Hobbyists who build and program their own small flyers need a ready-made micro quadcopter frame kit, complete with drives, propellers and leads. They add their own flight board and cell. An online brand will sell 100,000 a year by parcel post. Returns come mostly from a drive that arrives dead or a corner broken in the first crash, so each drive must be proven before packing, and a buyer must be able to change a damaged corner at home without solder or glue. It flies in rooms and in calm air outdoors, and is stored dry or damp. From a distance, the pilot must be able to tell one end from the other.

The builder's parts are given. The cell is a 3.7 V lithium-polymer stick, 7.5 x 18 x 55 mm. The board screws down on a 27 mm square with 1.5 x 4 mm tapping screws. It has four switched DC outputs, each for 2 A running and 3 A for a moment, on two-pole headers of 1.25 mm pitch.

| Need | Target or limit |
|---|---|
| Payload, board and cell included | 35 g |
| Mass without payload | 55 g at most |
| Full thrust | at least 1.4 times the loaded weight |
| Space swept, propellers turning | 340 x 340 mm at most |
| Height on the floor | 65 mm at most |
| Clearance under body and drives | at least 15 mm |
| Flat landing at 2 m/s with board and cell | 22 N for a moment through the cell's support, no damage |
| Fingertip pushing the cell home | 20 N, no damage |
| Force to slide the cell | 3 to 12 N, by hand |
| Drives after dry or damp storage | run freely |
| Changing a damaged corner | no solder, no glue |

**Design reasoning**

**What the brief comes down to**

The parts add up to about 61 g, so with 35 g of payload the craft weighs 96 g and each rotor lifts 0.24 N in hover. The hardest structural case is the landing. The 22 N acts 16.2 mm off centre, so the nearer two feet take 22 × (83.1 + 16.2) / 166.2 = 13.1 N, or 6.6 N each.

**Lifting 96 g from one small cell**

1. *Large, slow propellers on a gear stage.* I take an 8.5 x 20 mm coreless brushed motor, which suits the switched outputs. Its estimated rating is 0.75 mN m at 32,000 rpm, or 2.5 W. A 135 mm propeller needs an estimated 3.2 mN m at 3,500 rpm to hover, or 1.2 W. Driven directly, it would need more than the motor's stall torque of 2.4 mN m. A direct propeller of the same shape could be only 135 × 0.75 / 3.2 = 32 mm across. It would take about 5 W, twice the rating.

2. *Ratio 64:11.* At 85% mesh efficiency the rotor gets 0.75 × 5.82 × 0.85 = 3.7 mN m, which covers hover. Full thrust, about 0.37 N at 4,400 rpm, takes 3.2 × (4,400 / 3,500)² = 5.1 mN m. That is above the rating and well below the 11.9 mN m at stall, so full throttle is for bursts.

3. *Rotor axes 117.5 mm from the centre, in an X.* Neighbouring propellers clear each other by 30 mm. At 96 mm they would touch, and would reach in over the frame's corners. Diagonal pairs turn the same way, so their torques cancel. One neighbouring pair is black and the other white, which shows the pilot the heading.

**Arms that survive a landing and can be changed**

4. *Carbon tube, 3 mm square with a 2 mm bore.* Solid ABS arms moulded with the frame would need to be about 8 mm square for the same stiffness. They would weigh about 14 g over the four 51 mm spans, against 2 g for tube, and one break would scrap the frame. In a landing the bending at the frame is 6.6 × 97.1 = 641 N mm. On a section modulus of 4.0 mm³ that is 160 MPa, far below pultruded carbon's roughly 1,000 MPa. A square tube also keeps the rotor upright without glue.

5. *Feet under the rotors.* Legs under the 50 mm frame would let a blade tip touch the floor at about 20° of tilt. Feet that continue the gear guards allow about 44°.

6. *Pressed sockets.* The tube sits 27.2 mm deep in the frame and 12.8 mm in the pod. Seats of 2.96 mm locate it, and crush ribs take up its ±0.05 mm scatter.

**A frame that holds cell, board and arms**

7. *One ABS moulding with a straight pull.* Windows alternate above and below each tube, so the two mould halves form the sockets without slides. A 1.1 mm slot under each socket passes the leads one at a time, so an arm comes out with its plug on.

8. *The cell slides in under the cross.* Ramped ribs leave 7.5 mm of height at one floor bar and 7.2 mm at the other. That 0.3 mm squeeze holds the cell without a strap. A looped tab stops it, and a fingertip pressed into the tab's window starts it out again.

**Keeping small gears in mesh in a nylon pod**

9. *PA6 for the pod*, because it takes the knocks. It also swells in damp air. With the gear centres 0.1 mm further apart, standard teeth would leave a contact ratio of about 1.1. The wheel's tips are therefore 0.3 module longer and the pinion's roots as much deeper, which leaves about 1.35.

10. *Two oiled bronze bushes*, 19.1 mm apart over their outer faces. The 0.03 mm of play lets a blade tip rock about 0.1 mm each way. At full thrust the teeth push sideways with 5.1 / (9.6 × cos 20°) = 0.57 N, which the overhang raises to about 0.65 N at the lower bush. On 1.5 x 2 mm that is 0.22 MPa × 0.35 m/s = 0.08 MPa m/s, and the lift on its end face adds about 0.03. Oiled sintered bronze bears about 1.8, so ball bearings aren't needed.

11. *Lift path.* It runs from the propeller through cross screw, spigot, shaft, gear and steel washer to the lower bush, which it pushes against its shoulder. End play is 0.3 mm, set with a feeler because the lengths of the parts scatter.

**Wires out of harm's way**

12. Two 0.8 mm leads run inside each tube, where a crash can't snag them. A junction board joins them to the motor's thinner wires. Its 100 nF suppression capacitor isn't in the model yet and has to be drawn on it. In the frame the leads pass above the cell and are nipped between pins.

**Making the pieces, 400,000 drives a year**

- Centre frame: ABS, injection moulded, no slides.
- Pod: PA6, injection moulded, split on the arm's centre plane, with slides for the bores, the guard and the tube socket.
- Pod cover: ABS, injection moulded, drawn along the tube, with slides for the two snap holes.
- Pinion and main gear: acetal, injection moulded, with their noses shaped in the mould.
- Rotor shaft: hard-drawn stainless wire, headed, knurled and ground.
- Hub spigot: PA6, moulded round the shaft.
- Bushes: bronze, sintered and sized.
- Propellers: PA6, injection moulded in two hands and two colours.
- Junction board: 0.8 mm FR4.
- Bought: tubes cut to 91 mm, motors, washers, 1.2 x 5 mm screws, leads with plugs.

**Assembly and service**

1. Press the bushes into the pod and the pinion on the motor. Push the motor into its cage.
2. Drop the shaft and spigot in from above. From below, add the washer, slide the gear into mesh and press it until it nips the feeler.
3. Press in the tube, thread the lead, solder the junction board clear of the pod and set it on its pegs.
4. Pass the cover over the plug and along the tube until it snaps on. Run the arm at 3.7 V, so that a dead drive never reaches a parcel.
5. Push each proven arm into the frame, lay its leads in their clip, and screw on its propeller.

To change a corner, the buyer unplugs it, slides the cell out, frees the corner's leads and pulls the arm out.

**Check against the brief**

- Payload 35 g: to be tested in flight. Hover torque is 3.2 of 3.7 mN m.
- Mass 55 g: **missed**, at about 61 g. Motors with pinions take 20 g, pods with their fittings 16 g and propellers 10 g. Before the model that follows is released, its pods with their fittings and its propellers must lose 6 of these 26 g. Pod strength and propeller thrust must then be worked out again.
- Thrust: estimated at 4 × 0.37 / 0.94 = 1.57 times the weight. To be tested, with motor temperature.
- Swept space: met, 302 mm square against 340.
- Height: met, about 58.5 mm at the blade tips against 65.
- Clearance: met, 17.4 mm under the rotor shafts against 15.
- Landing: to be tested. The tubes hold, but the lead notches at the frame's hub are a weak spot, at an estimated 35 MPa against a yield stress of 42. They are rounded for that reason, and a drop test must confirm them. The 1.2 mm floor bar that takes the 22 N from the cell is another: as a beam with fixed ends it sees about 37 MPa, so the test must cover it too.
- Fingertip: to be tested. The tab's two legs see about 13 MPa (20 N on a 3 mm lever, plus the direct pull).
- Cell force: estimated at 4 to 10 N. To be tested.
- Damp storage: to be tested. Mesh and end play both have allowance.
- Corner change: needs no solder or glue. The pull-out force is to be tested.
- Board outputs: estimated at 1.5 A each at full thrust, against 2 A. A stalled motor takes about 3 A, right at the momentary limit, so that current must be measured and the builder's board must cut off a stall.

Three risks remain. The motor's crush ribs have no draft, so their release from the mould needs a trial shot. The pinion's 0.05 mm press is heavy for acetal: before release its bore must grow, and its grip after creep be worked out against the stall torque. The gears run open to hair and grit, and a floor under their guard has yet to be drawn and weighed.

design.py (build123d, millimetres) builds the pieces and their assembly, and ends with product, the parts list, where each made piece names the folder of its shop programs. Its other words: bodies: what moves as one, the first standing still; joins: how the copies of a body hold; joints: a tree, each at 0 in the pose drawn; couples: gears, screws, belts and cables; cables: drawn only; order: each copy with the way it comes from, and how far; show: about six seconds of the product at work; carries: the load of its use; yearly: how many are made in a year; spec: the ratings, loads, sizes and flows of such a product; drives: what moves each axis; tools: tool points with their payload; balances: it walks, flies, swims or balances. Part 1 of 2:

FILE: design.py
"""Geared micro quadcopter frame kit: centre frame, four booms, four drive pods, four propellers."""
import math
from functools import cache

from build123d import *


# ---- Layout: the floor is z = 0; an arm's x points outward
REACH = 117.5
ARM_ANGLES = (135, 45, -45, -135)
BLADE_ANGLES = (224, 129, 44, -32)
SPINS = (-1, 1, -1, 1)  # seen from above, +1 is anticlockwise
DRAFT, SHUT_OFF = 0.7, 3  # degrees on walls, and where the mould's halves slide shut on each other
GRIP = 0.04  # interference of the plain seats that locate boom and motor
SEAT_PLAY, CRUSH, CRUSH_RIB = 0.1, 0.2, 0.7  # crush ribs take up the scatter of a pressed part: play beside them, interference, rib width
LAND_CRUSH, FLUTE_DEPTH = 0.1, 0.1  # the fluted seats of the bushes: interference on the lands, room in the flutes
LEAD_IN = 0.3
ROOT_RADIUS = 0.4  # inside corners of the mouldings

# ---- Boom: stock 3 x 3 mm square tube, +-0.05
BOOM = 3
BOOM_BORE = 2
BOOM_Z = 31.25
BOOM_START = 6
BOOM_LENGTH = 91
BOOM_RIB_Y = 1.1  # crush ribs bear over the tube's walls, beside its bore
BOOM_SEAT, BOOM_ROOM = BOOM - GRIP, BOOM + SEAT_PLAY

# ---- Leads: 26 AWG, thin wall
LEAD_D, MOTOR_WIRE_D = 0.8, 0.55
LEAD_PITCH, LEAD_BEND = LEAD_D + 0.02, 3 * LEAD_D  # side by side; the least radius

# ---- The builder's cell: a 751855 lithium-polymer stick, 7.5 x 18 x 55 mm, pushed in from +y with its lead trailing
CELL_THICK = 7.5
CELL_SQUEEZE = 0.3  # taken up by its pouch and the rear floor bar, which presses it against cross and rail; it slides at 4 to 10 N

# ---- Centre frame
FRAME_TOP = 34
FRAME_PARTING = 33
FRAME_HALF = 25
FRAME_WALL = 1.1  # the cage's sides too; 0.8 would be too thin to fill in ABS
RAIL_Y, RAIL_WALL, RAIL_BOTTOM = 24.2, 1.2, 28.7
ARM_LENGTH, ARM_WIDTH, ARM_BOTTOM = 33.2, 5.6, 27
ARM_WEB_RADIUS, ARM_CORNER_RADIUS = 4.5, 2
LUG_LENGTH, LUG_HEIGHT = 1.2, 0.5
TOP_WINDOWS = ((2.8, 8.3), (11, 17.3), (21.3, 28.5))
WINDOW_WIDTH = 3.4
UNDERSIDE_WIDTH, BRIDGE, WIRE_WAY = 3.3, 1.2, 2
STOP_DEPTH = 0.95
LEAD_SLOT = 1.1  # along each socket's floor, so that an arm goes in and out with its plug on
LEAD_Z, NOTCH_TOP = ARM_BOTTOM + 0.5, ARM_BOTTOM + 1  # the leads' level above the cell, and the roof over them: notches, ribs and side walls
HUB_NOTCH = (2.8, 4.3)  # the straight part of its roof, along the arm
CHUTE_ROOF, CHUTE_RADIUS = ((0.95, 31.6), (1.7, 29.3), (2.5, 28.3)), 1.2  # over the dipping leads: across the arm and up; the radius of its outer end
SCOOP_ROOF, SCOOP_RADIUS = ((0, 28.95), (6, NOTCH_TOP)), 10  # through the arm's wall, which a landing stretches here, so it runs out gently
ARM_NOTCH_X, ARM_NOTCH = 15.5, 3.6  # its middle and length along the arm
CLIP_OFFSET = 0.5  # the clip's place along its side wall or rib, from the middle
CLIP_PIN, CLIP_NIP, CLIP_CHAMFER = 0.95, 0.2, 0.2  # two pins face each other and nip the pair
CENTRE_HOLE = 2.8
CORNER_Y = 13.6
RIB_Y = 10
POST_PITCH, POST_D, POST_HEIGHT = 27, 3.1, 2
POST_PILOT = 1.2  # for the builder's 1.5 x 4 tapping screws
CAGE_HALF, CAGE_BOTTOM, CAGE_FLOOR = 10, 17.9, 19.1
CAGE_BAR = (16.2, 21.6)
CAGE_RIB_X, CAGE_RIB = 12.8, 1.5
PAD_X, PAD_D, PAD_INSET = 7, 2.2, 0.4
CELL_RIB_X, CELL_RIB, CELL_RIB_RAMP = 2.5, 1.5, 1.9
TAB_WIDTH, TAB_TOP, TAB_BOTTOM, TAB_REACH, TAB_RADIUS, TAB_LEAN = 12.7, 31.4, 21.6, 32.2, 5.5, 0.7
TAB_WALL, TAB_TIP = TAB_TOP - RAIL_BOTTOM, 1.5  # thickness at root and knee, and at the tip
TAB_WINDOW_WIDTH, TAB_WINDOW_Y, TAB_WINDOW_BOTTOM, TAB_WINDOW_RADIUS = 8, 26.4, 24.3, 1.5

# ---- Gear stage
MODULE, PRESSURE_ANGLE = 0.3, 20
PINION_TEETH, GEAR_TEETH = 11, 64
SHIFT, DEDENDUM = 0.35, 1.4  # in modules
TIP_EXTENSION = 0.3  # in modules: the wheel's tips are longer and the pinion's roots deeper, so that the teeth still overlap when damp has swollen the nylon pod
PINION_THINNING, GEAR_THINNING, CENTRE_PLAY = 0.02, 0.06, 0.02  # 0.095 of backlash; the mesh runs with its centres 0.1 off either way
RATIO = GEAR_TEETH / PINION_TEETH
MOTOR_X = -MODULE * (PINION_TEETH + GEAR_TEETH) / 2 - CENTRE_PLAY
GEAR_TOP, GEAR_FACE = 22.5, 2
GEAR_WEB, GEAR_RIM_D, GEAR_HUB_D, GEAR_HUB_LENGTH, GEAR_BORE = 0.9, 16.4, 3.6, 5, 1.3
GATE_STEP = 0.4  # half of the hub's lower end is sunk for the gate's scar
TOOTH_NOSE, GEAR_NOSE, PINION_NOSE = 0.45, 0.4, 0.8  # the teeth's leading ends draw in by so much, over these lengths
GEAR_HOLES, GEAR_HOLE_D, GEAR_HOLE_CIRCLE = 4, 2.4, 12.6
PINION_FACE, PINION_BORE = 3.5, 0.95

# ---- Motor: 8520 coreless, shaft down
MOTOR_D, MOTOR_LENGTH, MOTOR_Z = 8.5, 20, 24.1
MOTOR_SHAFT_D, MOTOR_SHAFT_OUT = 1, 4.5
CAP_HEIGHT, CAP_NOTCH, CAP_NOTCHES = 1.5, 0.7, 4
CAP_BOSS_D, CAP_BOSS, CAP_VENT = 5.8, 0.3, (1, -1.5)
CAN_WALL, CAN_FRONT, MAGNET_D, MAGNET_TOP, BEARING_TUBE_D = 0.4, 0.6, 6.2, 14.5, 2.6
COIL_D, COIL_BORE, COIL_Z, COIL_DISC, COMMUTATOR_D, COMMUTATOR_TOP = 7.3, 6.6, (1.8, 16), 1, 1.8, 18.2
CAP_PLUG, MOTOR_PLAY = 1.8, 0.04
TERMINAL_X, TERMINAL_Y = -0.3, 1.7

# ---- Pod: its origin lies on the floor under the rotor
POD_WALL = 1.05
GUARD_R, GUARD_WALL, GUARD_TOP, GUARD_BOTTOM = 12.8, 1.3, 24.5, 19.3
FOOT_X, ARCH_X, ARCH_RADIUS = 1.5, -3.6, 9
FOOT_POST, FOOT_SILL, FOOT_HEAD, FOOT_WINDOW_X, FOOT_WINDOW_RADIUS = 6.4, 3.2, 20.6, (5.2, 1.4), 1.2
DECK_BOTTOM = 23.1
SPOKES, SPOKE_WIDTHS, SPOKE_TOPS = 3, (2.1, 1.4), (26.5, 24.1)
TOWER_R, TOWER_TOP, YOKE_BOTTOM = (3.6, 3.25), 42, 39
CAGE_R = MOTOR_D / 2 + POD_WALL
MOTOR_WINDOW_X, MOTOR_WINDOW_Y, MOTOR_WINDOW_SILL = -13.8, 2.4, 27.2
PINION_HOLE, MOTOR_SEAT = 5, 2.8
MOTOR_RIB_ANGLES = (0, 145, 215)
TOWER_BORE, BUSH_FLUTES = 3.2, 6
SOCKET_X, SOCKET_NOSE = -33.3, 5.1
SOCKET, SOCKET_SHOULDER_X = 5.7, -32.2
BOOM_END_X = BOOM_START + BOOM_LENGTH - REACH
POCKET_WIDTH, POCKET_FLOOR, POCKET_END_X = 2.6, 30.2, -16.9
GUSSET_BOTTOM = 22
STUD_X = -21.5
STUD_D, STUD_PAD_D, STUD_BARB, STUD_SLOPE = 1.4, 2.8, 0.3, 27
PEG_XS, PEG_HOLE, PEG_PLAY, PEG_SHOULDER_D = (-26.7, -22.5), 1.2, 0.2, 2.2

# ---- Pod cover
COVER_NOSE_X, COVER_RIM_X = -33.5, -15.2
COVER_WIDTHS, COVER_WALL = (8.3, 9.2), 1.05
COVER_TOP, COVER_NOSE_Z, COVER_BEVEL_X = 40.5, (26.8, 35.4), (-27, -28.3)
COVER_HOLE, COVER_PLAY = 1.5, 0.15
COVER_WINDOW = SOCKET_NOSE + 2 * COVER_PLAY
HOOD_TOE_X, HOOD_KNEE_X, HOOD_LIP_X, HOOD_TOP = -23.5, -17.3, -13, 46.7
HOOD_WIDTHS, HOOD_EDGE, HOOD_KNEE = (5.7, 6.1), 2, 3
RIDGE_WIDTH, RIDGE_HEIGHT = 0.9, 0.4
LEDGE, LEDGE_OVERLAP = 1, 0.6
HOOD_LIP_Z = MOTOR_Z + MOTOR_LENGTH + 0.2

# ---- Rotor shaft, bushes and hub spigot
BUSH_BORE, BUSH_D, BUSH_LENGTH, BUSH_PROUD, BUSH_CHAMFER = 1.5, 4, 2, 0.1, 0.15
WIRE_D, SHAFT_PLAY, SHAFT_LENGTH, SHAFT_CHAMFER = 1.5, 0.03, 32, 0.2
SHAFT_D, PILOT_D = BUSH_BORE - SHAFT_PLAY, GEAR_BORE - SHAFT_PLAY
GEAR_KNURL_D = GEAR_BORE + 0.02  # a straight knurl 0.1 deep, drawn plain at its blank; its crests pass the bushes
GEAR_KNURL, SPIGOT_KNURL, KNURL_RUN_OUT = 2.3, 3, 0.2  # lengths
WASHER_D, WASHER_BORE, WASHER_THICK = 4, 1.7, 0.3  # ISO 7089 M1.6
END_PLAY = 0.3  # set by a forked feeler under the spigot's collar, which ends the gear's press; damp and warmth take up to half of it
COLLAR_D, COLLAR_FLAT, COLLAR_HEIGHT = 4.6, 1.5, 0.9
SPIGOT_D, SPIGOT_FLAT, SPIGOT_TOP, SPIGOT_TAPER = 3.4, 1.2, 57.1, 0.55
FLAT_RAMP = (49.8, 50.4)  # the flat deepens above the shaft's end
BEARING_SPAN = TOWER_TOP - DECK_BOTTOM + 2 * BUSH_PROUD
SPIGOT_Z = GEAR_TOP + WASHER_THICK + BEARING_SPAN + END_PLAY
SHAFT_Z = GEAR_TOP - GEAR_HUB_LENGTH

# ---- Propeller: its origin is the middle of the hub's underside
HUB_Z = SPIGOT_Z + COLLAR_HEIGHT
HUB_D, HUB_HEIGHT, HUB_TOP, HUB_PLAY = 5.8, 13.2, 14.35, 0.06
PROP_D = 135
BLADE_STEP = 7.6
BLADE_EDGE = 0.65  # the thinnest edge that the melt fills
# station: leading edge y and z, trailing edge y and z, camber, thickness
BLADE_ROWS = {0: (5.9, 12.4, -5.9, 12.4, 1.2, 1.3),
              1: (6.5, 13.7, -9.2, 9.9, 1.4, 1.3),
              2: (6.5, 14.1, -12.9, 8.1, 1.4, 1.1),
              9: (5.0, 15.1, -10.5, 11.2, 0.9, 0.85)}
# outline of one blade from above: x, y, corner radius
BLADE_OUTLINE = ((4.5, -5.1, 5), (13.7, -12.4, 2), (PROP_D / 2, -9.9, 3), (PROP_D / 2, 4.5, 3), (9, 6, 30))
SCREW_D, SCREW_LENGTH, SCREW_HEAD_D, SCREW_HEAD_HEIGHT = 1.2, 5, 2.3, 1
SCREW_Z, SCREW_SEAT, SCREW_SPOT_D, SCREW_CLEARANCE, SCREW_PILOT = 51.5, 2.2, 2.7, 1.5, 0.95

# ---- Junction board and wiring
BOARD_X, BOARD_LENGTH, BOARD_WIDTH, BOARD_THICK, BOARD_Z, BOARD_CORNER = -22.6, 11.6, 6, 0.8, 34.8, 0.6
LEAD_HOLE, MOTOR_HOLE, WIRE_HOLE_D = (-18.1, 0.7), (-20.3, 1.1), 0.7
PLUG_LENGTH, PLUG_WIDTH, PLUG_HEIGHT, PLUG_PITCH = 4.8, 4.2, 2.6, 1.25  # two poles at 1.25 mm pitch, Micro-Lock Plus pattern
PLUG_KEY, PLUG_CAVITY = 0.6, 0.95

LOW = (Align.CENTER, Align.CENTER, Align.MIN)
HIGH = (Align.CENTER, Align.CENTER, Align.MAX)


def slope(length, angle=DRAFT):
    return length * math.tan(math.radians(angle))


def outline(*corners):
    """A face through (x, y) or (x, y, corner radius), facing up."""
    points = [c[:2] for c in corners]
    if sum(a[0] * b[1] - b[0] * a[1] for a, b in zip(points, points[1:] + points[:1])) < 0:
        points.reverse()
    with BuildSketch() as sketch:
        Polygon(*points, align=None)
        for x, y, radius in (c for c in corners if len(c) == 3):
            fillet(sketch.vertices().sort_by_distance((x, y, 0))[0], radius)
    return sketch.sketch


def strip(x0, x1, y0, y1):
    return outline((x0, y0), (x1, y0), (x1, y1), (x0, y1))


def d_section(d, flat):
    """A circle with a flat on its -y side."""
    with BuildSketch() as sketch:
        Circle(d / 2)
        with Locations((0, -flat)):
            Rectangle(d, d, align=(Align.CENTER, Align.MAX), mode=Mode.SUBTRACT)
    return sketch.sketch


def fluted_bore(d, flutes):
    """A part of diameter d crushes the narrow lands; the flutes between them take what is pushed aside, so the wall is hardly stretched."""
    with BuildSketch() as sketch:
        Circle((d - LAND_CRUSH) / 2)
        with PolarLocations(d / 4 + FLUTE_DEPTH, flutes, start_angle=180 / flutes):
            Circle(d / 4)
    return sketch.sketch


def crush_rib():
    """A pointed rib that stands in from +x; what it grips lies at x = 0."""
    tip, half = -CRUSH / 2, CRUSH_RIB / 2
    return outline((tip, 0), (tip + half, -half), (tip + CRUSH_RIB, 0), (tip + half, half))


def level(z):
    return Plane.XY.offset(z)


# ======== Centre frame
def arm_turns():
    return [Rot(0, 0, angle) for angle in ARM_ANGLES]


def bottom_windows():
    return [(a[1], b[0]) for a, b in zip(TOP_WINDOWS, (*TOP_WINDOWS[1:], (ARM_LENGTH + 1,)))]


def socket_stretch(start, end, way):
    """Floor and roof of a stretch of the boom's seat, drafted upward (1) or downward (-1); its ends lean, so that the mould's halves shut on a slope."""
    half, side, lean, flare = BOOM_SEAT / 2, BOOM_ROOM / 2, way * slope(BOOM_SEAT, SHUT_OFF), way * slope(BOOM_SEAT) / 2
    return [level(BOOM_Z - half) * strip(start + lean, end - lean, flare - side, side - flare), level(BOOM_Z + half) * strip(start, end, -side - flare, side + flare)]


def seat_ribs(start, end, way):
    """Two low crush ribs, ramped all round, on a stretch of the seat's floor (1) or roof (-1)."""
    half = CRUSH_RIB / 2
    with BuildPart() as ribs:
        for y in (-BOOM_RIB_Y, BOOM_RIB_Y):
            extrude(level(BOOM_Z - way * BOOM_SEAT / 2) * strip(start + 2 * LEAD_IN, end - 2 * LEAD_IN, y - half, y + half), way * (CRUSH - GRIP) / 2, taper=70)
    return ribs.part


@cache
def frame_top_pockets():
    """The windows over one boom, down to its seat; the innermost has a sunk floor, whose edge is the boom's stop."""
    roof = BOOM_Z + BOOM_SEAT / 2
    with BuildPart() as pockets:
        for start, end in TOP_WINDOWS:
            extrude(level(roof) * strip(start, end, -WINDOW_WIDTH / 2, WINDOW_WIDTH / 2), FRAME_TOP - roof, taper=-SHUT_OFF)
            loft(socket_stretch(max(start, BOOM_START), end, 1))
            add(seat_ribs(max(start, BOOM_START), end, 1), mode=Mode.SUBTRACT)
        # crush ribs beside the boom
        with Locations(*[(sum(window) / 2, side * (BOOM - CRUSH + CRUSH_RIB) / 2, roof) for window in TOP_WINDOWS[1:] for side in (1, -1)]):
            Cylinder(CRUSH_RIB / 2, BOOM_SEAT, align=HIGH, mode=Mode.SUBTRACT)
    return pockets.part


def hub_notch_section(y, roof, radius):
    """The leads' way out of the arm, from the side, at y from the arm's middle; both ends of its roof are round."""
    (start, end), low = HUB_NOTCH, ARM_BOTTOM - SCOOP_RADIUS
    return Plane.XZ.offset(-y) * outline((start, low), (end + radius, low), (end + radius, roof, radius), (start, roof, ROOT_RADIUS))


@cache
def frame_bottom_pockets():
    """The windows under one boom, the slot and the way out for its leads, and the socket's lead-in."""
    floor, low = BOOM_Z - BOOM_SEAT / 2, ARM_BOTTOM - LUG_HEIGHT
    hub, half, stop = TOP_WINDOWS[0][0], BOOM_SEAT / 2, BOOM_Z + BOOM_SEAT / 2 - STOP_DEPTH
    with BuildPart() as pockets:
        for start, end in bottom_windows():
            seat = socket_stretch(start, end, -1)
            loft(seat)
            extrude(seat[0], low - floor, taper=-SHUT_OFF)
            add(seat_ribs(start, min(end, ARM_LENGTH), -1), mode=Mode.SUBTRACT)
        extrude(level(floor) * strip(hub + 2 * LEAD_IN, ARM_LENGTH, -LEAD_SLOT / 2, LEAD_SLOT / 2), low - floor, taper=-SHUT_OFF)
        for roof, radius in ((CHUTE_ROOF, CHUTE_RADIUS), (SCOOP_ROOF, SCOOP_RADIUS)):
            loft([hub_notch_section(y, z, radius) for y, z in roof], ruled=True)
        extrude(level(stop) * strip(hub, BOOM_START + slope(STOP_DEPTH, SHUT_OFF), -WIRE_WAY / 2, WIRE_WAY / 2), low - stop, taper=-SHUT_OFF)
        for start, end, width in ((hub + LEAD_IN, TOP_WINDOWS[1][0], WIRE_WAY), (TOP_WINDOWS[0][1] + BRIDGE, ARM_LENGTH + 1, UNDERSIDE_WIDTH)):
            extrude(level(floor - BRIDGE) * strip(start, end, -width / 2, width / 2), low - floor + BRIDGE, taper=-SHUT_OFF)
        loft([Plane.YZ.offset(ARM_LENGTH + k * LEAD_IN) * strip(-size, size, low, BOOM_Z + size) for k, size in ((-1.5, half - LEAD_IN / 2), (0.5, half + 1.5 * LEAD_IN))])
    return pockets.part


@cache
def frame_corner_pocket():
    inner, edge = FRAME_HALF - FRAME_WALL, ARM_WIDTH / math.sqrt(2)
    y = CORNER_Y + FRAME_WALL
    with BuildPart() as pocket:
        extrude(level(FRAME_TOP) * outline((y + edge, y), (inner, y), (inner, inner - edge)), RAIL_BOTTOM + FRAME_WALL - FRAME_TOP, taper=DRAFT)
    return pocket.part


def hoop_section(half, z):
    """A section through a hoop of the cage; its edges lean, because the mould's halves shut along them."""
    x, flare = half - slope(FRAME_PARTING - z), slope(z - CAGE_FLOOR, SHUT_OFF)
    return level(z) * strip(-x, x, CAGE_BAR[0] - flare, CAGE_BAR[1] + flare)


@cache
def cage_room():
    """What the cell passes through, over one floor bar."""
    with BuildPart() as room:
        loft([hoop_section(CAGE_HALF - FRAME_WALL / 2, z) for z in (CAGE_FLOOR, FRAME_PARTING)])
    return room.part


def cell_rib(side, squeeze):
    """A rib across the front (-1) or rear (1) floor bar, from the side; the cell rides up its ramp."""
    (near, far), top = CAGE_BAR, ARM_BOTTOM - CELL_THICK + squeeze
    return outline((side * near, CAGE_FLOOR), (side * far, CAGE_FLOOR), (side * (far - CELL_RIB_RAMP), top, 1), (side * (near + CELL_RIB_RAMP), top, 1))


def clip_point(out, across, z):
    """In an arm's own axes, a point measured square to the side wall or rib on its left: out from the centre, and across the leads."""
    return ((out - across) / math.sqrt(2), (out + across) / math.sqrt(2), z)


def clip_pins():
    """Where two pins hang under the side wall or rib beside an arm, one on each side of the pair."""
    half = LEAD_D + (CLIP_PIN - CLIP_NIP) / 2
    return [clip_point(CAGE_HALF, CLIP_OFFSET + side * half, ARM_BOTTOM + CLIP_CHAMFER) for side in (1, -1)]


@cache
def tab_bounds():
    half = TAB_WIDTH / 2 + slope(FRAME_PARTING - TAB_TOP, SHUT_OFF)
    with BuildPart() as bounds:
        extrude(level(FRAME_PARTING) * strip(-half, half, -TAB_REACH - 4, 0), TAB_BOTTOM - FRAME_PARTING, taper=SHUT_OFF)
    return bounds.part


def tab_line(depth):
    """The tab's side view, from its outer face (0) to its inner face (1): root, knee and tip as (y, z)."""
    inset = depth * TAB_WALL
    return ((-RAIL_Y, TAB_TOP - inset), (-TAB_REACH + TAB_LEAN + inset, TAB_TOP - inset, TAB_RADIUS - inset), (-TAB_REACH + depth * TAB_TIP, TAB_BOTTOM))


@cache
def tab_window():
    half, flare = TAB_WINDOW_WIDTH / 2, slope(FRAME_PARTING - TAB_WINDOW_BOTTOM, 1)
    section = outline((-half, TAB_WINDOW_BOTTOM, TAB_WINDOW_RADIUS), (half, TAB_WINDOW_BOTTOM, TAB_WINDOW_RADIUS), (half + flare, FRAME_PARTING), (-half - flare, FRAME_PARTING))
    with BuildPart() as window:
        extrude(Plane.XZ.offset(TAB_WINDOW_Y) * section, TAB_REACH + 1 - TAB_WINDOW_Y)
        extrude(level(TAB_BOTTOM) * outline((-half - 1, -TAB_REACH - 1), (half + 1, -TAB_REACH - 1), (half + 1, -TAB_WINDOW_Y, TAB_WINDOW_RADIUS + 1), (-half - 1, -TAB_WINDOW_Y, TAB_WINDOW_RADIUS + 1)),
                FRAME_TOP - TAB_BOTTOM, mode=Mode.INTERSECT)
    return window.part


@cache
def frame_tab():
    """The loop that stops the cell; a finger pushes the cell out through it."""
    with BuildPart() as tab:
        extrude(Plane.YZ * outline(*tab_line(0), *tab_line(1)[::-1]), TAB_WIDTH, both=True)
        add(tab_bounds(), mode=Mode.INTERSECT)
        add(tab_window(), mode=Mode.SUBTRACT)
    return tab.part


def four_corners(shape):
    across = shape.mirror(Plane.YZ)
    return [shape, across, shape.mirror(Plane.XZ), across.mirror(Plane.XZ)]


def frame_cross():
    with BuildSketch() as cross:
        for angle in ARM_ANGLES[:2]:
            Rectangle(2 * ARM_LENGTH, ARM_WIDTH, rotation=angle)
        fillet([v for v in cross.vertices() if abs(v.Y) < 0.01], ARM_WEB_RADIUS)
        fillet([v for v in cross.vertices() if abs(v.X) < 0.01], ARM_CORNER_RADIUS)
    return cross.sketch


def make_centre_frame():
    wall, parting = FRAME_WALL / 2, level(FRAME_PARTING)
    arm_edge = (ARM_WIDTH - FRAME_WALL) / math.sqrt(2)
    rail_end = RAIL_Y - arm_edge + RAIL_WALL / 2
    corner = ((CORNER_Y + arm_edge, CORNER_Y), (FRAME_HALF, CORNER_Y), (FRAME_HALF, FRAME_HALF - arm_edge))
    cage_rib = strip(CAGE_HALF, CAGE_RIB_X, CAGE_BAR[0], CAGE_BAR[0] + CAGE_RIB)
    walls = [(frame_cross(), ARM_BOTTOM),
             *[(strip(-rail_end, rail_end, y - RAIL_WALL / 2, y + RAIL_WALL / 2), bottom) for y, bottom in ((-RAIL_Y, RAIL_BOTTOM), (RAIL_Y, ARM_BOTTOM))],
             *[(strip(x - wall, x + wall, -RAIL_Y, RAIL_Y), NOTCH_TOP) for x in (-CAGE_HALF, CAGE_HALF)],
             *[(outline(*[(i * x, j * y) for x, y in corner]), RAIL_BOTTOM) for i in (1, -1) for j in (1, -1)]]
    with BuildPart() as frame:
        # battery cage: two hoops, each with a rib on both legs and two ejector pads
        loft([hoop_section(CAGE_HALF + wall, z) for z in (CAGE_BOTTOM, FRAME_PARTING)])
        for rib in (cage_rib, Pos(-CAGE_HALF - CAGE_RIB_X, 0) * cage_rib):
            extrude(parting * rib, CAGE_BOTTOM - FRAME_PARTING, taper=DRAFT)
        add(cage_room(), mode=Mode.SUBTRACT)
        with Locations(*[(x, CAGE_BAR[0] + PAD_INSET, CAGE_BOTTOM) for x in (-PAD_X, PAD_X)]):
            Cylinder(PAD_D / 2, CAGE_FLOOR - CAGE_BOTTOM, align=LOW)
        mirror(about=Plane.XZ)
        # ramped ribs: the front ones carry the cell, the rear ones grip it
        for x in (-CELL_RIB_X, CELL_RIB_X):
            for rib in (cell_rib(-1, 0), cell_rib(1, CELL_SQUEEZE)):
                extrude(Plane.YZ.offset(x) * rib, CELL_RIB / 2, both=True)
        # cross, rails, side walls and corner boxes
        for plan, bottom in walls:
            extrude(parting * plan, bottom - FRAME_PARTING, taper=DRAFT)
            extrude(parting * plan, FRAME_TOP - FRAME_PARTING, taper=DRAFT)
        for y in (-RIB_Y, RIB_Y):
            extrude(parting * strip(-RIB_Y + wall, RIB_Y - wall, y - wall, y + wall), NOTCH_TOP - FRAME_PARTING, taper=DRAFT)
        lug_half, lug_end = ARM_WIDTH / 2 - slope(FRAME_PARTING - ARM_BOTTOM), ARM_LENGTH - slope(FRAME_PARTING - ARM_BOTTOM)
        for turn in arm_turns():
            extrude(turn * (level(ARM_BOTTOM) * strip(lug_end - LUG_LENGTH, lug_end, -lug_half, lug_half)), -LUG_HEIGHT)
        add(frame_tab())
        # boom sockets
        for turn in arm_turns():
            add([turn * frame_top_pockets(), turn * frame_bottom_pockets()], mode=Mode.SUBTRACT)
        add(four_corners(frame_corner_pocket()), mode=Mode.SUBTRACT)
        # the leads pass above the cell: a clip for each pair, and a notch where the front and rear pairs cross under their arms
        with Locations(*arm_turns()), Locations(*clip_pins()):
            Cylinder(CLIP_PIN / 2, NOTCH_TOP - ARM_BOTTOM - CLIP_CHAMFER, align=LOW)
            Cone(CLIP_PIN / 2 - CLIP_CHAMFER, CLIP_PIN / 2, CLIP_CHAMFER, align=HIGH)
        notch = strip(ARM_NOTCH_X - ARM_NOTCH / 2, ARM_NOTCH_X + ARM_NOTCH / 2, 0, ARM_WIDTH)
        for turn in arm_turns()[1::2]:
            extrude(turn * (level(NOTCH_TOP) * notch), ARM_BOTTOM - NOTCH_TOP, taper=-SHUT_OFF, mode=Mode.SUBTRACT)
        # posts for the builder's flight board, and the centre hole
        with Locations(level(FRAME_TOP)), GridLocations(POST_PITCH, POST_PITCH, 2, 2):
            Cylinder(POST_D / 2, POST_HEIGHT, align=LOW)
        add([*four_corners(frame_post_pin()), frame_centre_pin()], mode=Mode.SUBTRACT)
    return frame.part


@cache
def frame_post_pin():
    """A post's pilot hole, through to the boom's seat."""
    roof = BOOM_Z + BOOM_SEAT / 2
    with BuildPart() as pin:
        with Locations((POST_PITCH / 2, POST_PITCH / 2, roof)):
            Cylinder(POST_PILOT / 2, FRAME_TOP + POST_HEIGHT - roof, align=LOW)
    return pin.part


@cache
def frame_centre_pin():
    with BuildPart() as pin:
        with Locations((0, 0, ARM_BOTTOM)):
            Cone(CENTRE_HOLE / 2 + slope(FRAME_TOP - ARM_BOTTOM), CENTRE_HOLE / 2, FRAME_TOP - ARM_BOTTOM, align=LOW)
    return pin.part


def make_boom():
    """Stock pultruded tube, which comes cut to length."""
    with BuildPart() as boom:
        with BuildSketch(Plane.YZ):
            Rectangle(BOOM, BOOM)
            Circle(BOOM_BORE / 2, mode=Mode.SUBTRACT)
        extrude(amount=BOOM_LENGTH)
    return boom.part


# ======== Pod
def teardrop(rotor_r, motor_r):
    """Two circles, about the rotor and about the motor, joined by their tangents."""
    turn = math.acos((motor_r - rotor_r) / -MOTOR_X)
    c, s = math.cos(turn), math.sin(turn)
    a, b = (rotor_r * c, rotor_r * s), (MOTOR_X + motor_r * c, motor_r * s)
    with BuildSketch() as sketch:
        with BuildLine():
            ThreePointArc((a[0], -a[1]), (rotor_r, 0), a)
            Line(a, b)
            ThreePointArc(b, (MOTOR_X - motor_r, 0), (b[0], -b[1]))
            Line((b[0], -b[1]), (a[0], -a[1]))
        make_face()
    return sketch.sketch


@cache
def guard_body():
    """The guard and foot before they are hollowed; the top falls a little to each side."""
    edge = GUARD_R + 1
    with BuildPart() as body:
        extrude(teardrop(GUARD_R, CAGE_R), GUARD_TOP, dir=(0, 0, 1))
        roof = outline((-edge, 0), (edge, 0), (edge, GUARD_TOP - slope(edge)), (0, GUARD_TOP), (-edge, GUARD_TOP - slope(edge)))
        extrude(Plane.YZ * roof, 2 * GUARD_R, both=True, mode=Mode.INTERSECT)
    return body.part


@cache
def guard_room():
    flare = slope(GUARD_TOP)
    with BuildPart() as room:
        extrude(teardrop(GUARD_R - GUARD_WALL + flare, CAGE_R - GUARD_WALL + flare), GUARD_TOP, taper=DRAFT)
    return room.part


@cache
def foot_arch():
    with BuildPart() as arch:
        extrude(Plane.XZ * outline((FOOT_X, 0), (ARCH_X, GUARD_BOTTOM, ARCH_RADIUS), (SOCKET_X, GUARD_BOTTOM), (SOCKET_X, 0)), GUARD_R + 1, both=True)
    return arch.part


@cache
def foot_windows():
    low, high = FOOT_WINDOW_X
    side = outline((low, FOOT_SILL, FOOT_WINDOW_RADIUS), (GUARD_R + 1, FOOT_SILL), (GUARD_R + 1, FOOT_HEAD), (high, FOOT_HEAD, FOOT_WINDOW_RADIUS / 2))
    with BuildPart() as windows:
        extrude(Plane.XZ.offset(FOOT_POST / 2) * side, GUARD_R, taper=-1)
        mirror(about=Plane.XZ)
    return windows.part


@cache
def motor_seat():
    """The bore for an 8520 can: a plain seat below, three crush ribs without draft up the whole length, and the hole that the pinion passes."""
    r, mouth = (MOTOR_D - GRIP) / 2, MOTOR_D / 2 + slope(TOWER_TOP - MOTOR_WINDOW_SILL)
    with BuildPart() as seat:
        profile = outline((0, DECK_BOTTOM), (PINION_HOLE / 2, DECK_BOTTOM), (PINION_HOLE / 2, MOTOR_Z), (r, MOTOR_Z), (r, MOTOR_Z + MOTOR_SEAT), (mouth, TOWER_TOP), (0, TOWER_TOP))
        revolve(Plane.XZ * Pos(MOTOR_X, 0) * profile, Axis((MOTOR_X, 0, 0), (0, 0, 1)))
        for angle in MOTOR_RIB_ANGLES:
            extrude(Pos(MOTOR_X, 0, MOTOR_Z) * Rot(0, 0, angle) * Pos(MOTOR_D / 2, 0) * crush_rib(), TOWER_TOP - MOTOR_Z, mode=Mode.SUBTRACT)
        with Locations((MOTOR_X, 0, TOWER_TOP)):
            Cone(r - LEAD_IN, mouth + LEAD_IN / 2, 4 * LEAD_IN, align=HIGH)
    return seat.part


@cache
def tower_bore():
    """The shaft's passage, with a fluted seat and a lead-in for a bush at each end."""
    depth, mouth = BUSH_LENGTH - BUSH_PROUD, BUSH_D / 2 + LEAD_IN
    low, high, r = DECK_BOTTOM + depth, TOWER_TOP - depth, TOWER_BORE / 2
    profile = outline((0, DECK_BOTTOM), (mouth, DECK_BOTTOM), (r, DECK_BOTTOM + mouth - r), (r, low), (r - slope(high - low), high),
                      (r, TOWER_TOP - mouth + r), (mouth, TOWER_TOP), (0, TOWER_TOP))
    with BuildPart() as bore:
        revolve(Plane.XZ * profile, Axis.Z)
        for z in (DECK_BOTTOM, high):
            extrude(level(z) * fluted_bore(BUSH_D, BUSH_FLUTES), depth)
    return bore.part


@cache
def yoke_holes():
    """The two openings between motor collar, tower and the straps that join them."""
    with BuildPart() as holes:
        with BuildSketch(level(YOKE_BOTTOM)):
            add(teardrop(TOWER_R[1] - 0.1, CAGE_R - POD_WALL))
            Circle(TOWER_R[1] + 0.1, mode=Mode.SUBTRACT)
            with Locations((MOTOR_X, 0)):
                Circle(CAGE_R, mode=Mode.SUBTRACT)
            Rectangle(-2 * MOTOR_X, POD_WALL, mode=Mode.SUBTRACT)
        extrude(amount=TOWER_TOP - YOKE_BOTTOM, dir=(0, 0, 1))
    return holes.part


@cache
def boom_socket_bore():
    """A plain seat, tight on all four faces, bears the landings; two crush ribs on each face keep a thin tube tight."""
    def square(x, size):
        return Plane.YZ.offset(x) * strip(-size / 2, size / 2, BOOM_Z - size / 2, BOOM_Z + size / 2)

    with BuildPart() as bore:
        with BuildSketch(Plane.YZ.offset(SOCKET_X)):
            with Locations((0, BOOM_Z)):
                Rectangle(BOOM_SEAT, BOOM_SEAT)
                with PolarLocations(BOOM / 2, 4), Locations((0, -BOOM_RIB_Y), (0, BOOM_RIB_Y)):
                    add(crush_rib(), mode=Mode.SUBTRACT)
        extrude(amount=BOOM_END_X - SOCKET_X)
        loft([square(SOCKET_X, BOOM + 2 * LEAD_IN), square(SOCKET_X + 2 * LEAD_IN, BOOM - 2 * LEAD_IN)])
    return bore.part


@cache
def wire_pocket():
    with BuildPart() as pocket:
        extrude(level(POCKET_FLOOR) * strip(BOOM_END_X, POCKET_END_X, -POCKET_WIDTH / 2, POCKET_WIDTH / 2), TOWER_TOP - POCKET_FLOOR, taper=-DRAFT)
    return pocket.part


def cover_half_width(x):
    nose, rim = COVER_WIDTHS
    return (nose + (rim - nose) * (x - COVER_NOSE_X) / (COVER_RIM_X - COVER_NOSE_X)) / 2


@cache
def spoke():
    end, (root, tip) = GUARD_R - GUARD_WALL / 2, SPOKE_WIDTHS
    with BuildPart() as bar:
        side = outline((0, DECK_BOTTOM), (end, DECK_BOTTOM), (end, SPOKE_TOPS[1]), (TOWER_R[1], SPOKE_TOPS[0]), (0, SPOKE_TOPS[0]))
        extrude(Plane.XZ * side, root, both=True)
        extrude(outline((0, -root / 2), (end, -tip / 2), (end, tip / 2), (0, root / 2)), SPOKE_TOPS[0], mode=Mode.INTERSECT)
    return bar.part


@cache
def snap_stud():
    """A pad that steadies the cover's flank, and on it the stud, whose shallow cone lets the cover on and off by hand."""
    flank, r = cover_half_width(STUD_X) - COVER_WALL, STUD_D / 2
    profile = outline((0, 0), (STUD_PAD_D / 2, 0), (STUD_PAD_D / 2, flank - COVER_PLAY), (r, flank - COVER_PLAY), (r, flank),
                      (r - slope(STUD_BARB, 90 - STUD_SLOPE), flank + STUD_BARB), (0, flank + STUD_BARB))
    with BuildPart() as stud:
        revolve(Pos(STUD_X, 0, BOOM_Z) * profile, Axis((STUD_X, 0, BOOM_Z), (0, 1, 0)))
    return stud.part


def make_pod():
    socket_bottom, socket_top, cage_back = BOOM_Z - SOCKET / 2, BOOM_Z + SOCKET / 2, MOTOR_X - CAGE_R + POD_WALL / 2
    with BuildPart() as pod:
        # gear guard and foot
        add(guard_body())
        extrude(level(GUARD_BOTTOM) * strip(COVER_RIM_X, MOTOR_WINDOW_X, -COVER_WIDTHS[1] / 2, COVER_WIDTHS[1] / 2), COVER_TOP - GUARD_BOTTOM)
        add([guard_room(), foot_arch(), foot_windows()], mode=Mode.SUBTRACT)
        # motor cage with its two windows
        with Locations((MOTOR_X, 0, DECK_BOTTOM)):
            Cylinder(CAGE_R, TOWER_TOP - DECK_BOTTOM, align=LOW)
        window = strip(MOTOR_WINDOW_X, MOTOR_X + CAGE_R, MOTOR_WINDOW_SILL, YOKE_BOTTOM - 0.1)
        for side in (1, -1):
            extrude(Plane.XZ.offset(side * MOTOR_WINDOW_Y) * window, side * CAGE_R, taper=-1, mode=Mode.SUBTRACT)
        # shaft tower, its spokes, and the web and yoke that tie it to the cage
        with Locations((0, 0, DECK_BOTTOM)):
            Cone(*TOWER_R, TOWER_TOP - DECK_BOTTOM, align=LOW)
        with PolarLocations(0, SPOKES, start_angle=-90, angular_range=180, endpoint=True):
            add(spoke())
        extrude(Plane.XZ * strip(MOTOR_X, 0, DECK_BOTTOM, TOWER_TOP), POD_WALL / 2, both=True)
        extrude(level(YOKE_BOTTOM) * teardrop(TOWER_R[1] + POD_WALL, CAGE_R), TOWER_TOP - YOKE_BOTTOM, dir=(0, 0, 1))
        # the socket's nose, which stands in the cover's window
        extrude(Plane.XZ * strip(SOCKET_X, SOCKET_SHOULDER_X, BOOM_Z - SOCKET_NOSE / 2, BOOM_Z + SOCKET_NOSE / 2), SOCKET_NOSE / 2, both=True)
        # boom socket with its gusset, the cover's studs and the board's pegs
        extrude(Plane.XZ * strip(SOCKET_SHOULDER_X, cage_back + 1, socket_bottom, socket_top), SOCKET / 2, both=True)
        extrude(Plane.XZ * outline((COVER_BEVEL_X[0], socket_bottom), (cage_back, GUSSET_BOTTOM), (cage_back, socket_bottom)), POD_WALL / 2, both=True)
        add([snap_stud(), snap_stud().mirror(Plane.XZ)])
        with Locations(*[(x, 0, socket_top) for x in PEG_XS]):
            Cylinder(PEG_SHOULDER_D / 2, BOARD_Z - socket_top, align=LOW)
            Cylinder((PEG_HOLE - PEG_PLAY) / 2, BOARD_Z + BOARD_THICK - socket_top, align=LOW)
        with Locations(*[(x, 0, BOARD_Z + BOARD_THICK) for x in PEG_XS]):
            Cone((PEG_HOLE - PEG_PLAY) / 2, (PEG_HOLE - PEG_PLAY - LEAD_IN) / 2, 2 * LEAD_IN, align=LOW)
        add([motor_seat(), tower_bore(), yoke_holes(), boom_socket_bore(), wire_pocket()], mode=Mode.SUBTRACT)
    return pod.part


# ======== Pod cover
def hood_side(inset):
    """The wire hood from the side, inset from its outer face."""
    run = inset / math.sin(math.atan2(HOOD_TOP - COVER_TOP, HOOD_KNEE_X - HOOD_TOE_X))
    fall = (HOOD_KNEE_X - HOOD_TOE_X) / (HOOD_TOP - COVER_TOP)
    base, top = COVER_TOP - 4, HOOD_TOP - inset
    return outline((HOOD_TOE_X + run + (base - COVER_TOP) * fall, base), (HOOD_TOE_X + run + (top - COVER_TOP) * fall, top, HOOD_KNEE - inset),
                   (HOOD_LIP_X, top + slope(HOOD_LIP_X - HOOD_KNEE_X, 1)), (HOOD_LIP_X, base))


@cache
def hood_body(inset):
    toe, lip = (width / 2 - inset for width in HOOD_WIDTHS)
    back = HOOD_TOE_X - 8
    with BuildPart() as hood:
        extrude(Plane.XZ * hood_side(inset), HOOD_WIDTHS[1], both=True)
        extrude(outline((back, -toe), (HOOD_LIP_X, -lip), (HOOD_LIP_X, lip), (back, toe)), HOOD_TOP + 1, mode=Mode.INTERSECT)
        fillet([e for e in hood.edges() if abs(e.center().Y) > 1 and e.center().Z > COVER_TOP - 3 and e.center().X < HOOD_LIP_X - 0.1], HOOD_EDGE - inset)
    return hood.part


@cache
def cover_body(inset):
    """The cover as a solid; inset by its wall, the room inside it."""
    bevel, nose, fall = inset * math.tan(math.pi / 8), COVER_NOSE_X + inset, slope(COVER_RIM_X - COVER_BEVEL_X[1])
    top, bottom = COVER_TOP - inset, GUARD_BOTTOM + inset
    side = outline((nose, COVER_NOSE_Z[0] + bevel), (COVER_BEVEL_X[0] + bevel, bottom + fall), (COVER_RIM_X, bottom),
                   (COVER_RIM_X, top), (COVER_BEVEL_X[1] + bevel, top - fall), (nose, COVER_NOSE_Z[1] - bevel))
    narrow, wide = (width / 2 - inset for width in COVER_WIDTHS)
    with BuildPart() as body:
        extrude(Plane.XZ * side, COVER_WIDTHS[1], both=True)
        extrude(outline((COVER_NOSE_X, -narrow), (COVER_RIM_X, -wide), (COVER_RIM_X, wide), (COVER_NOSE_X, narrow)), COVER_TOP + 1, mode=Mode.INTERSECT)
        fillet([e for e in body.edges() if e.center().X < COVER_RIM_X - 1], ROOT_RADIUS)
        add(hood_body(inset))
        if not inset:
            extrude(Plane.XZ * hood_side(-RIDGE_HEIGHT), RIDGE_WIDTH / 2, both=True)
        extrude(Plane.XZ * strip(COVER_RIM_X, 0, 0, HOOD_LIP_Z), COVER_WIDTHS[1], both=True, mode=Mode.SUBTRACT)
    return body.part


@cache
def cover_openings():
    """The window for the socket's nose, which also passes the plug, and the notch that clears the motor cage."""
    with BuildPart() as openings:
        with Locations((COVER_NOSE_X, 0, BOOM_Z)):
            Box(2 * COVER_WALL, COVER_WINDOW, COVER_WINDOW, align=(Align.MIN, Align.CENTER, Align.CENTER))
        with Locations((MOTOR_X, 0, 0)):
            Cylinder(CAGE_R + COVER_PLAY, TOWER_TOP + COVER_PLAY, align=LOW)
    return openings.part


@cache
def cover_room():
    """The inside, with a ledge on each flank that slides over the junction board and keeps it on its pegs."""
    low, end = BOARD_Z + BOARD_THICK + 2 * COVER_PLAY, BOARD_X + BOARD_LENGTH / 4
    section = strip(BOARD_WIDTH / 2 - LEDGE_OVERLAP, COVER_WIDTHS[1], low, low + LEDGE)
    with BuildPart() as room:
        add(cover_body(COVER_WALL))
        ledge = extrude(Plane.YZ.offset(end) * section, COVER_NOSE_X - end, taper=-DRAFT, mode=Mode.PRIVATE)
        add([ledge, ledge.mirror(Plane.XZ)], mode=Mode.SUBTRACT)
    return room.part


def make_pod_cover():
    with BuildPart() as cover:
        add(cover_body(0))
        add([cover_room(), cover_openings()], mode=Mode.SUBTRACT)
        with Locations(Plane.XZ * Pos(STUD_X, BOOM_Z)):
            Cylinder(COVER_HOLE / 2, 2 * COVER_WIDTHS[1], mode=Mode.SUBTRACT)
    return cover.part


# ======== Gears, shaft and bearings
def gear_outline(teeth, shift, addendum, dedendum, thinning, nose=0):
    """Involute teeth with round roots, the first on +x; at their leading end they are drawn in by nose, and so turn the other wheel into mesh."""
    pressure = math.radians(PRESSURE_ANGLE)
    pitch = MODULE * teeth / 2
    base, tip, root = pitch * math.cos(pressure), pitch + MODULE * (addendum + shift), pitch - MODULE * (dedendum - shift)
    thickness = MODULE * (math.pi / 2 + 2 * shift * math.tan(pressure)) - thinning
    start = max(base, root + MODULE / 4)

    def flank(radius, side, tooth):
        roll = math.acos(min(base / radius, 1))
        half = thickness / (2 * pitch) + math.tan(pressure) - pressure - math.tan(roll) + roll
        angle = 2 * math.pi * tooth / teeth + side * half
        drawn_in = radius * (1 - nose / tip)
        return drawn_in * math.cos(angle), drawn_in * math.sin(angle)

    edges = []
    for tooth in range(teeth):
        for side in (-1, 1):
            edges.append(Edge.make_three_point_arc(*(flank(r, side, tooth) for r in (start, (start + tip) / 2, tip))))
        edges.append(Edge.make_line(flank(tip, -1, tooth), flank(tip, 1, tooth)))
        edges.append(Edge.make_three_point_arc(flank(start, 1, tooth), flank(root, 0, tooth + 0.5), flank(start, -1, tooth + 1)))
    return Face(Wire(edges))


@cache
def gear_bore():
    r = GEAR_BORE / 2
    with BuildPart() as bore:
        revolve(Plane.XZ * outline((0, 0), (r + LEAD_IN, 0), (r, -LEAD_IN), (r, -GEAR_HUB_LENGTH), (0, -GEAR_HUB_LENGTH)), Axis.Z)
    return bore.part


@cache
def gear_recess():
    """The hollow under the web, between hub and rim."""
    hub, rim = GEAR_HUB_D / 2, GEAR_RIM_D / 2
    with BuildPart() as recess:
        revolve(Plane.XZ * outline((hub - slope(GEAR_WEB), -GEAR_WEB, ROOT_RADIUS), (rim, -GEAR_WEB, ROOT_RADIUS), (rim, -GEAR_HUB_LENGTH), (hub - slope(GEAR_HUB_LENGTH), -GEAR_HUB_LENGTH)), Axis.Z)
    return recess.part


def make_main_gear():
    """Its top face, z = 0, bears the thrust washer. It slides on the shaft's pilot into mesh, and is then pressed on the knurl."""
    teeth = (GEAR_TEETH, -SHIFT, 1 + TIP_EXTENSION, DEDENDUM, GEAR_THINNING)
    with BuildPart() as gear:
        extrude(level(-GEAR_FACE) * gear_outline(*teeth), GEAR_FACE - GEAR_NOSE, dir=(0, 0, 1))
        loft([level(-GEAR_NOSE) * gear_outline(*teeth), gear_outline(*teeth, TOOTH_NOSE)], ruled=True)
        Cylinder(GEAR_HUB_D / 2, GEAR_HUB_LENGTH, align=HIGH)
        add([gear_recess(), gear_bore()], mode=Mode.SUBTRACT)
        with PolarLocations(GEAR_HOLE_CIRCLE / 2, GEAR_HOLES):
            Hole(GEAR_HOLE_D / 2)
        extrude(level(-GEAR_HUB_LENGTH) * strip(-GEAR_HUB_D, GEAR_HUB_D, -GEAR_HUB_D, 0), GATE_STEP, mode=Mode.SUBTRACT)
    return gear.part


def make_pinion():
    """Pressed on the motor's shaft over its whole bore, nose down."""
    teeth = (PINION_TEETH, SHIFT, 1, DEDENDUM + TIP_EXTENSION, PINION_THINNING)
    with BuildPart() as pinion:
        extrude(level(PINION_NOSE) * gear_outline(*teeth), PINION_FACE - PINION_NOSE, dir=(0, 0, 1))
        loft([gear_outline(*teeth, TOOTH_NOSE), level(PINION_NOSE) * gear_outline(*teeth)], ruled=True)
        Hole(PINION_BORE / 2)
        with Locations((0, 0, PINION_FACE)):
            Cone((MOTOR_SHAFT_D - LEAD_IN) / 2, (MOTOR_SHAFT_D + LEAD_IN) / 2, 2 * LEAD_IN, align=HIGH, mode=Mode.SUBTRACT)
    return pinion.part


def shaft_knurls():
    """The blank's diameter, and from where to where it is knurled: under the gear, and in the spigot."""
    return ((GEAR_KNURL_D, GEAR_HUB_LENGTH - GEAR_KNURL, GEAR_HUB_LENGTH - KNURL_RUN_OUT), (WIRE_D, SHAFT_LENGTH - SPIGOT_KNURL, SHAFT_LENGTH))


def shaft_profile(journal_d):
    """(r, z) from the chamfered pilot to the top."""
    (low_d, low_start, low_end), (high_d, high_start, high_end) = shaft_knurls()
    pilot, journal, low, high = PILOT_D / 2, journal_d / 2, low_d / 2, high_d / 2
    return [(0, 0), (pilot - SHAFT_CHAMFER, 0), (pilot, SHAFT_CHAMFER), (pilot, low_start - KNURL_RUN_OUT), (low, low_start), (low, low_end), (journal, GEAR_HUB_LENGTH),
            (journal, high_start - KNURL_RUN_OUT), (high, high_start), (high, high_end), (0, high_end)]


@cache
def make_rotor_shaft():
    """Hard-drawn wire, plain and round through both bushes and well into the spigot, so that a crash bends it."""
    with BuildPart() as shaft:
        revolve(Plane.XZ * outline(*shaft_profile(SHAFT_D)), Axis.Z)
    return shaft.part


def make_bush(bore=BUSH_BORE):
    """Its bore is sized after sintering."""
    with BuildPart() as bush:
        Cylinder(BUSH_D / 2, BUSH_LENGTH, align=LOW)
        chamfer(bush.edges().filter_by(GeomType.CIRCLE), BUSH_CHAMFER)
        Hole(bore / 2)
    return bush.part


def make_washer():
    with BuildPart() as washer:
        Cylinder(WASHER_D / 2, WASHER_THICK, align=LOW)
        Hole(WASHER_BORE / 2)
    return washer.part


def spigot_insert():
    return Pos(0, 0, SHAFT_Z - SPIGOT_Z) * make_rotor_shaft()

def spigot_post(play, height):
    """The tapered post that the propeller sits on, from the collar up. Its flat is shallow beside the shaft and deep above it."""
    low, high = (z - HUB_Z + play for z in FLAT_RAMP)
    deep = [(slope(z, SPIGOT_TAPER) - SPIGOT_FLAT - play, z) for z in (high, height)]
    with BuildPart() as post:
        extrude(d_section(SPIGOT_D + 2 * play, COLLAR_FLAT + play), height, taper=SPIGOT_TAPER)
        extrude(Plane.YZ * outline((-COLLAR_FLAT - play, low), *deep, (-SPIGOT_D, height), (-SPIGOT_D, low)), SPIGOT_D, both=True, mode=Mode.SUBTRACT)
    return post.part


def make_hub_spigot():
    """Moulded over the shaft's upper knurl, which takes torque and lift."""
    with BuildPart() as spigot:
        extrude(d_section(COLLAR_D, COLLAR_FLAT), COLLAR_HEIGHT)  # the flat clears the propeller's gate scar
        add(Pos(0, 0, COLLAR_HEIGHT) * spigot_post(0, SPIGOT_TOP - HUB_Z))
        chamfer(spigot.faces().sort_by(Axis.Z)[-1].edges(), LEAD_IN / 2)
        add(spigot_insert(), mode=Mode.SUBTRACT)
        with Locations(Plane.XZ * Pos(0, SCREW_Z - SPIGOT_Z)):
            Hole(SCREW_PILOT / 2)
    return spigot.part


# ======== Propeller
def blade_row(station):
    """The blade's sizes at a station; the second blade is the first turned half round."""
    k = abs(station)
    if k in BLADE_ROWS:
        row = BLADE_ROWS[k]
    else:
        root, tip = sorted(BLADE_ROWS)[-2:]
        row = [a + (b - a) * (k - root) / (tip - root) for a, b in zip(BLADE_ROWS[root], BLADE_ROWS[tip])]
    lead_y, lead_z, trail_y, trail_z, camber, thick = row
    return row if station >= 0 else (-trail_y, trail_z, -lead_y, lead_z, camber, thick)


def blade_arc(station, side):
    """Three points on the upper face (1), the mean line (0) or the lower face (-1)."""
    y0, z0, y1, z1, camber, thick = blade_row(station)
    x = station * BLADE_STEP
    return [(x, y0, z0 + side * BLADE_EDGE / 2), (x, (y0 + y1) / 2, (z0 + z1) / 2 + camber + side * thick / 2), (x, y1, z1 + side * BLADE_EDGE / 2)]


def blade_section(station):
    upper, lower = blade_arc(station, 1), blade_arc(station, -1)[::-1]
    return Face(Wire([Edge.make_three_point_arc(*upper), Edge.make_line(upper[-1], lower[0]), Edge.make_three_point_arc(*lower), Edge.make_line(lower[-1], upper[0])]))


@cache
def hub_bore():
    with BuildPart() as bore:
        add(spigot_post(HUB_PLAY, HUB_TOP))
        extrude(level(2 * LEAD_IN) * d_section(SPIGOT_D - 2 * LEAD_IN, COLLAR_FLAT - LEAD_IN), -2 * LEAD_IN, taper=-45)
    return bore.part


@cache
def hub_screw_hole():
    with BuildPart() as hole:
        with Locations(Plane.XZ.offset(SCREW_SEAT) * Pos(0, SCREW_Z - HUB_Z)):
            Cylinder(SCREW_SPOT_D / 2, HUB_D, align=LOW)
            Cylinder(SCREW_CLEARANCE / 2, HUB_D, align=HIGH)
    return hole.part


@cache
def make_propeller_ccw():
    last = max(BLADE_ROWS)
    plan = outline(*BLADE_OUTLINE, *[(-x, -y, radius) for x, y, radius in BLADE_OUTLINE])
    with BuildPart() as propeller:
        loft([blade_section(station) for station in range(-last, last + 1)])
        extrude(plan, 2 * HUB_HEIGHT, mode=Mode.INTERSECT)
        Cone(HUB_D / 2, HUB_D / 2 + slope(HUB_HEIGHT), HUB_HEIGHT, align=LOW)
        add([hub_bore(), hub_screw_hole()], mode=Mode.SUBTRACT)
    return propeller.part


def make_propeller_cw():
    with BuildPart() as propeller:
        mirror(make_propeller_ccw(), about=Plane.YZ)
    return propeller.part


def make_hub_screw():
    with BuildPart() as screw:
        r, head = SCREW_D / 2, SCREW_HEAD_D / 2
        revolve(Plane.XZ * outline((0, -SCREW_LENGTH), (0.15, -SCREW_LENGTH), (r, 0.8 * SCREW_D - SCREW_LENGTH), (r, 0), (head, 0), (head, SCREW_HEAD_HEIGHT, 0.5), (0, SCREW_HEAD_HEIGHT)), Axis.Z)
        with Locations((0, 0, SCREW_HEAD_HEIGHT)), PolarLocations(0, 2, angular_range=180):
            Box(SCREW_D, 0.35, 0.6, align=HIGH, mode=Mode.SUBTRACT)
    return screw.part


# ======== Motor, board and plug; the motor's front face is z = 0 and its shaft points down
def make_motor_can():
    """Can, bearing tube and magnet."""
    r, bore, top = MOTOR_D / 2, (MOTOR_SHAFT_D + MOTOR_PLAY) / 2, MOTOR_LENGTH - CAP_HEIGHT
    profile = outline((bore, 0), (r, 0, LEAD_IN), (r, top), (r - CAN_WALL, top), (r - CAN_WALL, CAN_FRONT), (BEARING_TUBE_D / 2, CAN_FRONT),
                      (BEARING_TUBE_D / 2, COIL_Z[0]), (MAGNET_D / 2, COIL_Z[0]), (MAGNET_D / 2, MAGNET_TOP), (bore, MAGNET_TOP))
    with BuildPart() as can:
        revolve(Plane.XZ * profile, Axis.Z)
    return can.part


def make_motor_cap():
    """The brush holder that closes the can: a notched rim round a raised middle with the two terminals and a vent."""
    r, seam = MOTOR_D / 2, MOTOR_LENGTH - CAP_HEIGHT
    floor, rim = COMMUTATOR_TOP + MOTOR_PLAY, MOTOR_LENGTH - CAP_BOSS
    profile = outline((0, floor), (MAGNET_D / 2, floor), (MAGNET_D / 2, seam - CAP_PLUG), (r - CAN_WALL, seam - CAP_PLUG), (r - CAN_WALL, seam),
                      (r, seam), (r, rim, 0.2), (CAP_BOSS_D / 2, rim), (CAP_BOSS_D / 2, MOTOR_LENGTH, 0.2), (0, MOTOR_LENGTH))
    with BuildPart() as cap:
        revolve(Plane.XZ * profile, Axis.Z)
        with Locations((0, 0, MOTOR_LENGTH)):
            with PolarLocations(r, CAP_NOTCHES, start_angle=45):
                Box(2 * CAP_NOTCH, CAP_NOTCH, CAP_HEIGHT, align=HIGH, mode=Mode.SUBTRACT)
            with Locations((TERMINAL_X, TERMINAL_Y), (TERMINAL_X, -TERMINAL_Y), CAP_VENT):
                Cylinder(CAP_NOTCH / 2, CAP_HEIGHT / 2, align=HIGH, mode=Mode.SUBTRACT)
    return cap.part


def make_motor_rotor():
    """Shaft, commutator and cup coil."""
    r, (low, high) = MOTOR_SHAFT_D / 2, COIL_Z
    profile = outline((0, -MOTOR_SHAFT_OUT), (r, -MOTOR_SHAFT_OUT), (r, MAGNET_TOP + MOTOR_PLAY), (COMMUTATOR_D / 2, MAGNET_TOP + MOTOR_PLAY), (COMMUTATOR_D / 2, high - COIL_DISC),
                      (COIL_BORE / 2, high - COIL_DISC), (COIL_BORE / 2, low), (COIL_D / 2, low), (COIL_D / 2, high), (COMMUTATOR_D / 2, high), (COMMUTATOR_D / 2, COMMUTATOR_TOP), (0, COMMUTATOR_TOP))
    with BuildPart() as rotor:
        revolve(Plane.XZ * profile, Axis.Z)
    return rotor.part


def make_junction_board():
    with BuildPart() as board:
        with BuildSketch():
            RectangleRounded(BOARD_LENGTH, BOARD_WIDTH, BOARD_CORNER)
        extrude(amount=BOARD_THICK)
        with Locations(*[(x - BOARD_X, 0) for x in PEG_XS]):
            Hole(PEG_HOLE / 2)
        with Locations(*[(x - BOARD_X, side * y) for x, y in (LEAD_HOLE, MOTOR_HOLE) for side in (1, -1)]):
            Hole(WIRE_HOLE_D / 2)
    return board.part


def make_plug():
    """The wires enter at x = 0; the two ribs key it in its socket."""
    with BuildPart() as plug:
        Box(PLUG_LENGTH, PLUG_WIDTH, PLUG_HEIGHT, align=(Align.MIN, Align.CENTER, Align.CENTER))
        with Locations(*[(0, side * (PLUG_WIDTH - PLUG_KEY) / 2, PLUG_HEIGHT / 2) for side in (1, -1)]):
            Box(0.7 * PLUG_LENGTH, PLUG_KEY, PLUG_KEY, align=(Align.MIN, Align.CENTER, Align.MIN))
        with Locations(*[(PLUG_LENGTH, side * PLUG_PITCH / 2, 0) for side in (1, -1)]):
            Box(PLUG_LENGTH / 2, PLUG_CAVITY, PLUG_CAVITY, align=(Align.MAX, Align.CENTER, Align.CENTER), mode=Mode.SUBTRACT)
    return plug.part


# ======== Places
PODS = [turn * Pos(REACH, 0, 0) for turn in arm_turns()]
ROTOR_TURNS = [blade - arm for blade, arm in zip(BLADE_ANGLES, ARM_ANGLES)]
ROTORS = [pod * Rot(0, 0, turn) for pod, turn in zip(PODS, ROTOR_TURNS)]
MOTORS = [pod * Pos(MOTOR_X, 0, MOTOR_Z) for pod in PODS]
MOTOR_SHAFTS = [motor * Rot(0, 0, 180 - turn * RATIO) for motor, turn in zip(MOTORS, ROTOR_TURNS)]
PLUGS = [Pos(12, 30, 13) * Rot(0, 0, 5), Pos(-12, 16.5, 14.5) * Rot(0, 0, -115),
         Pos(62.5, -15.5, PLUG_HEIGHT / 2) * Rot(0, 0, 10), Pos(-17, 3.5, 33) * Rot(0, 0, 90) * Rot(180, 0, 0)]
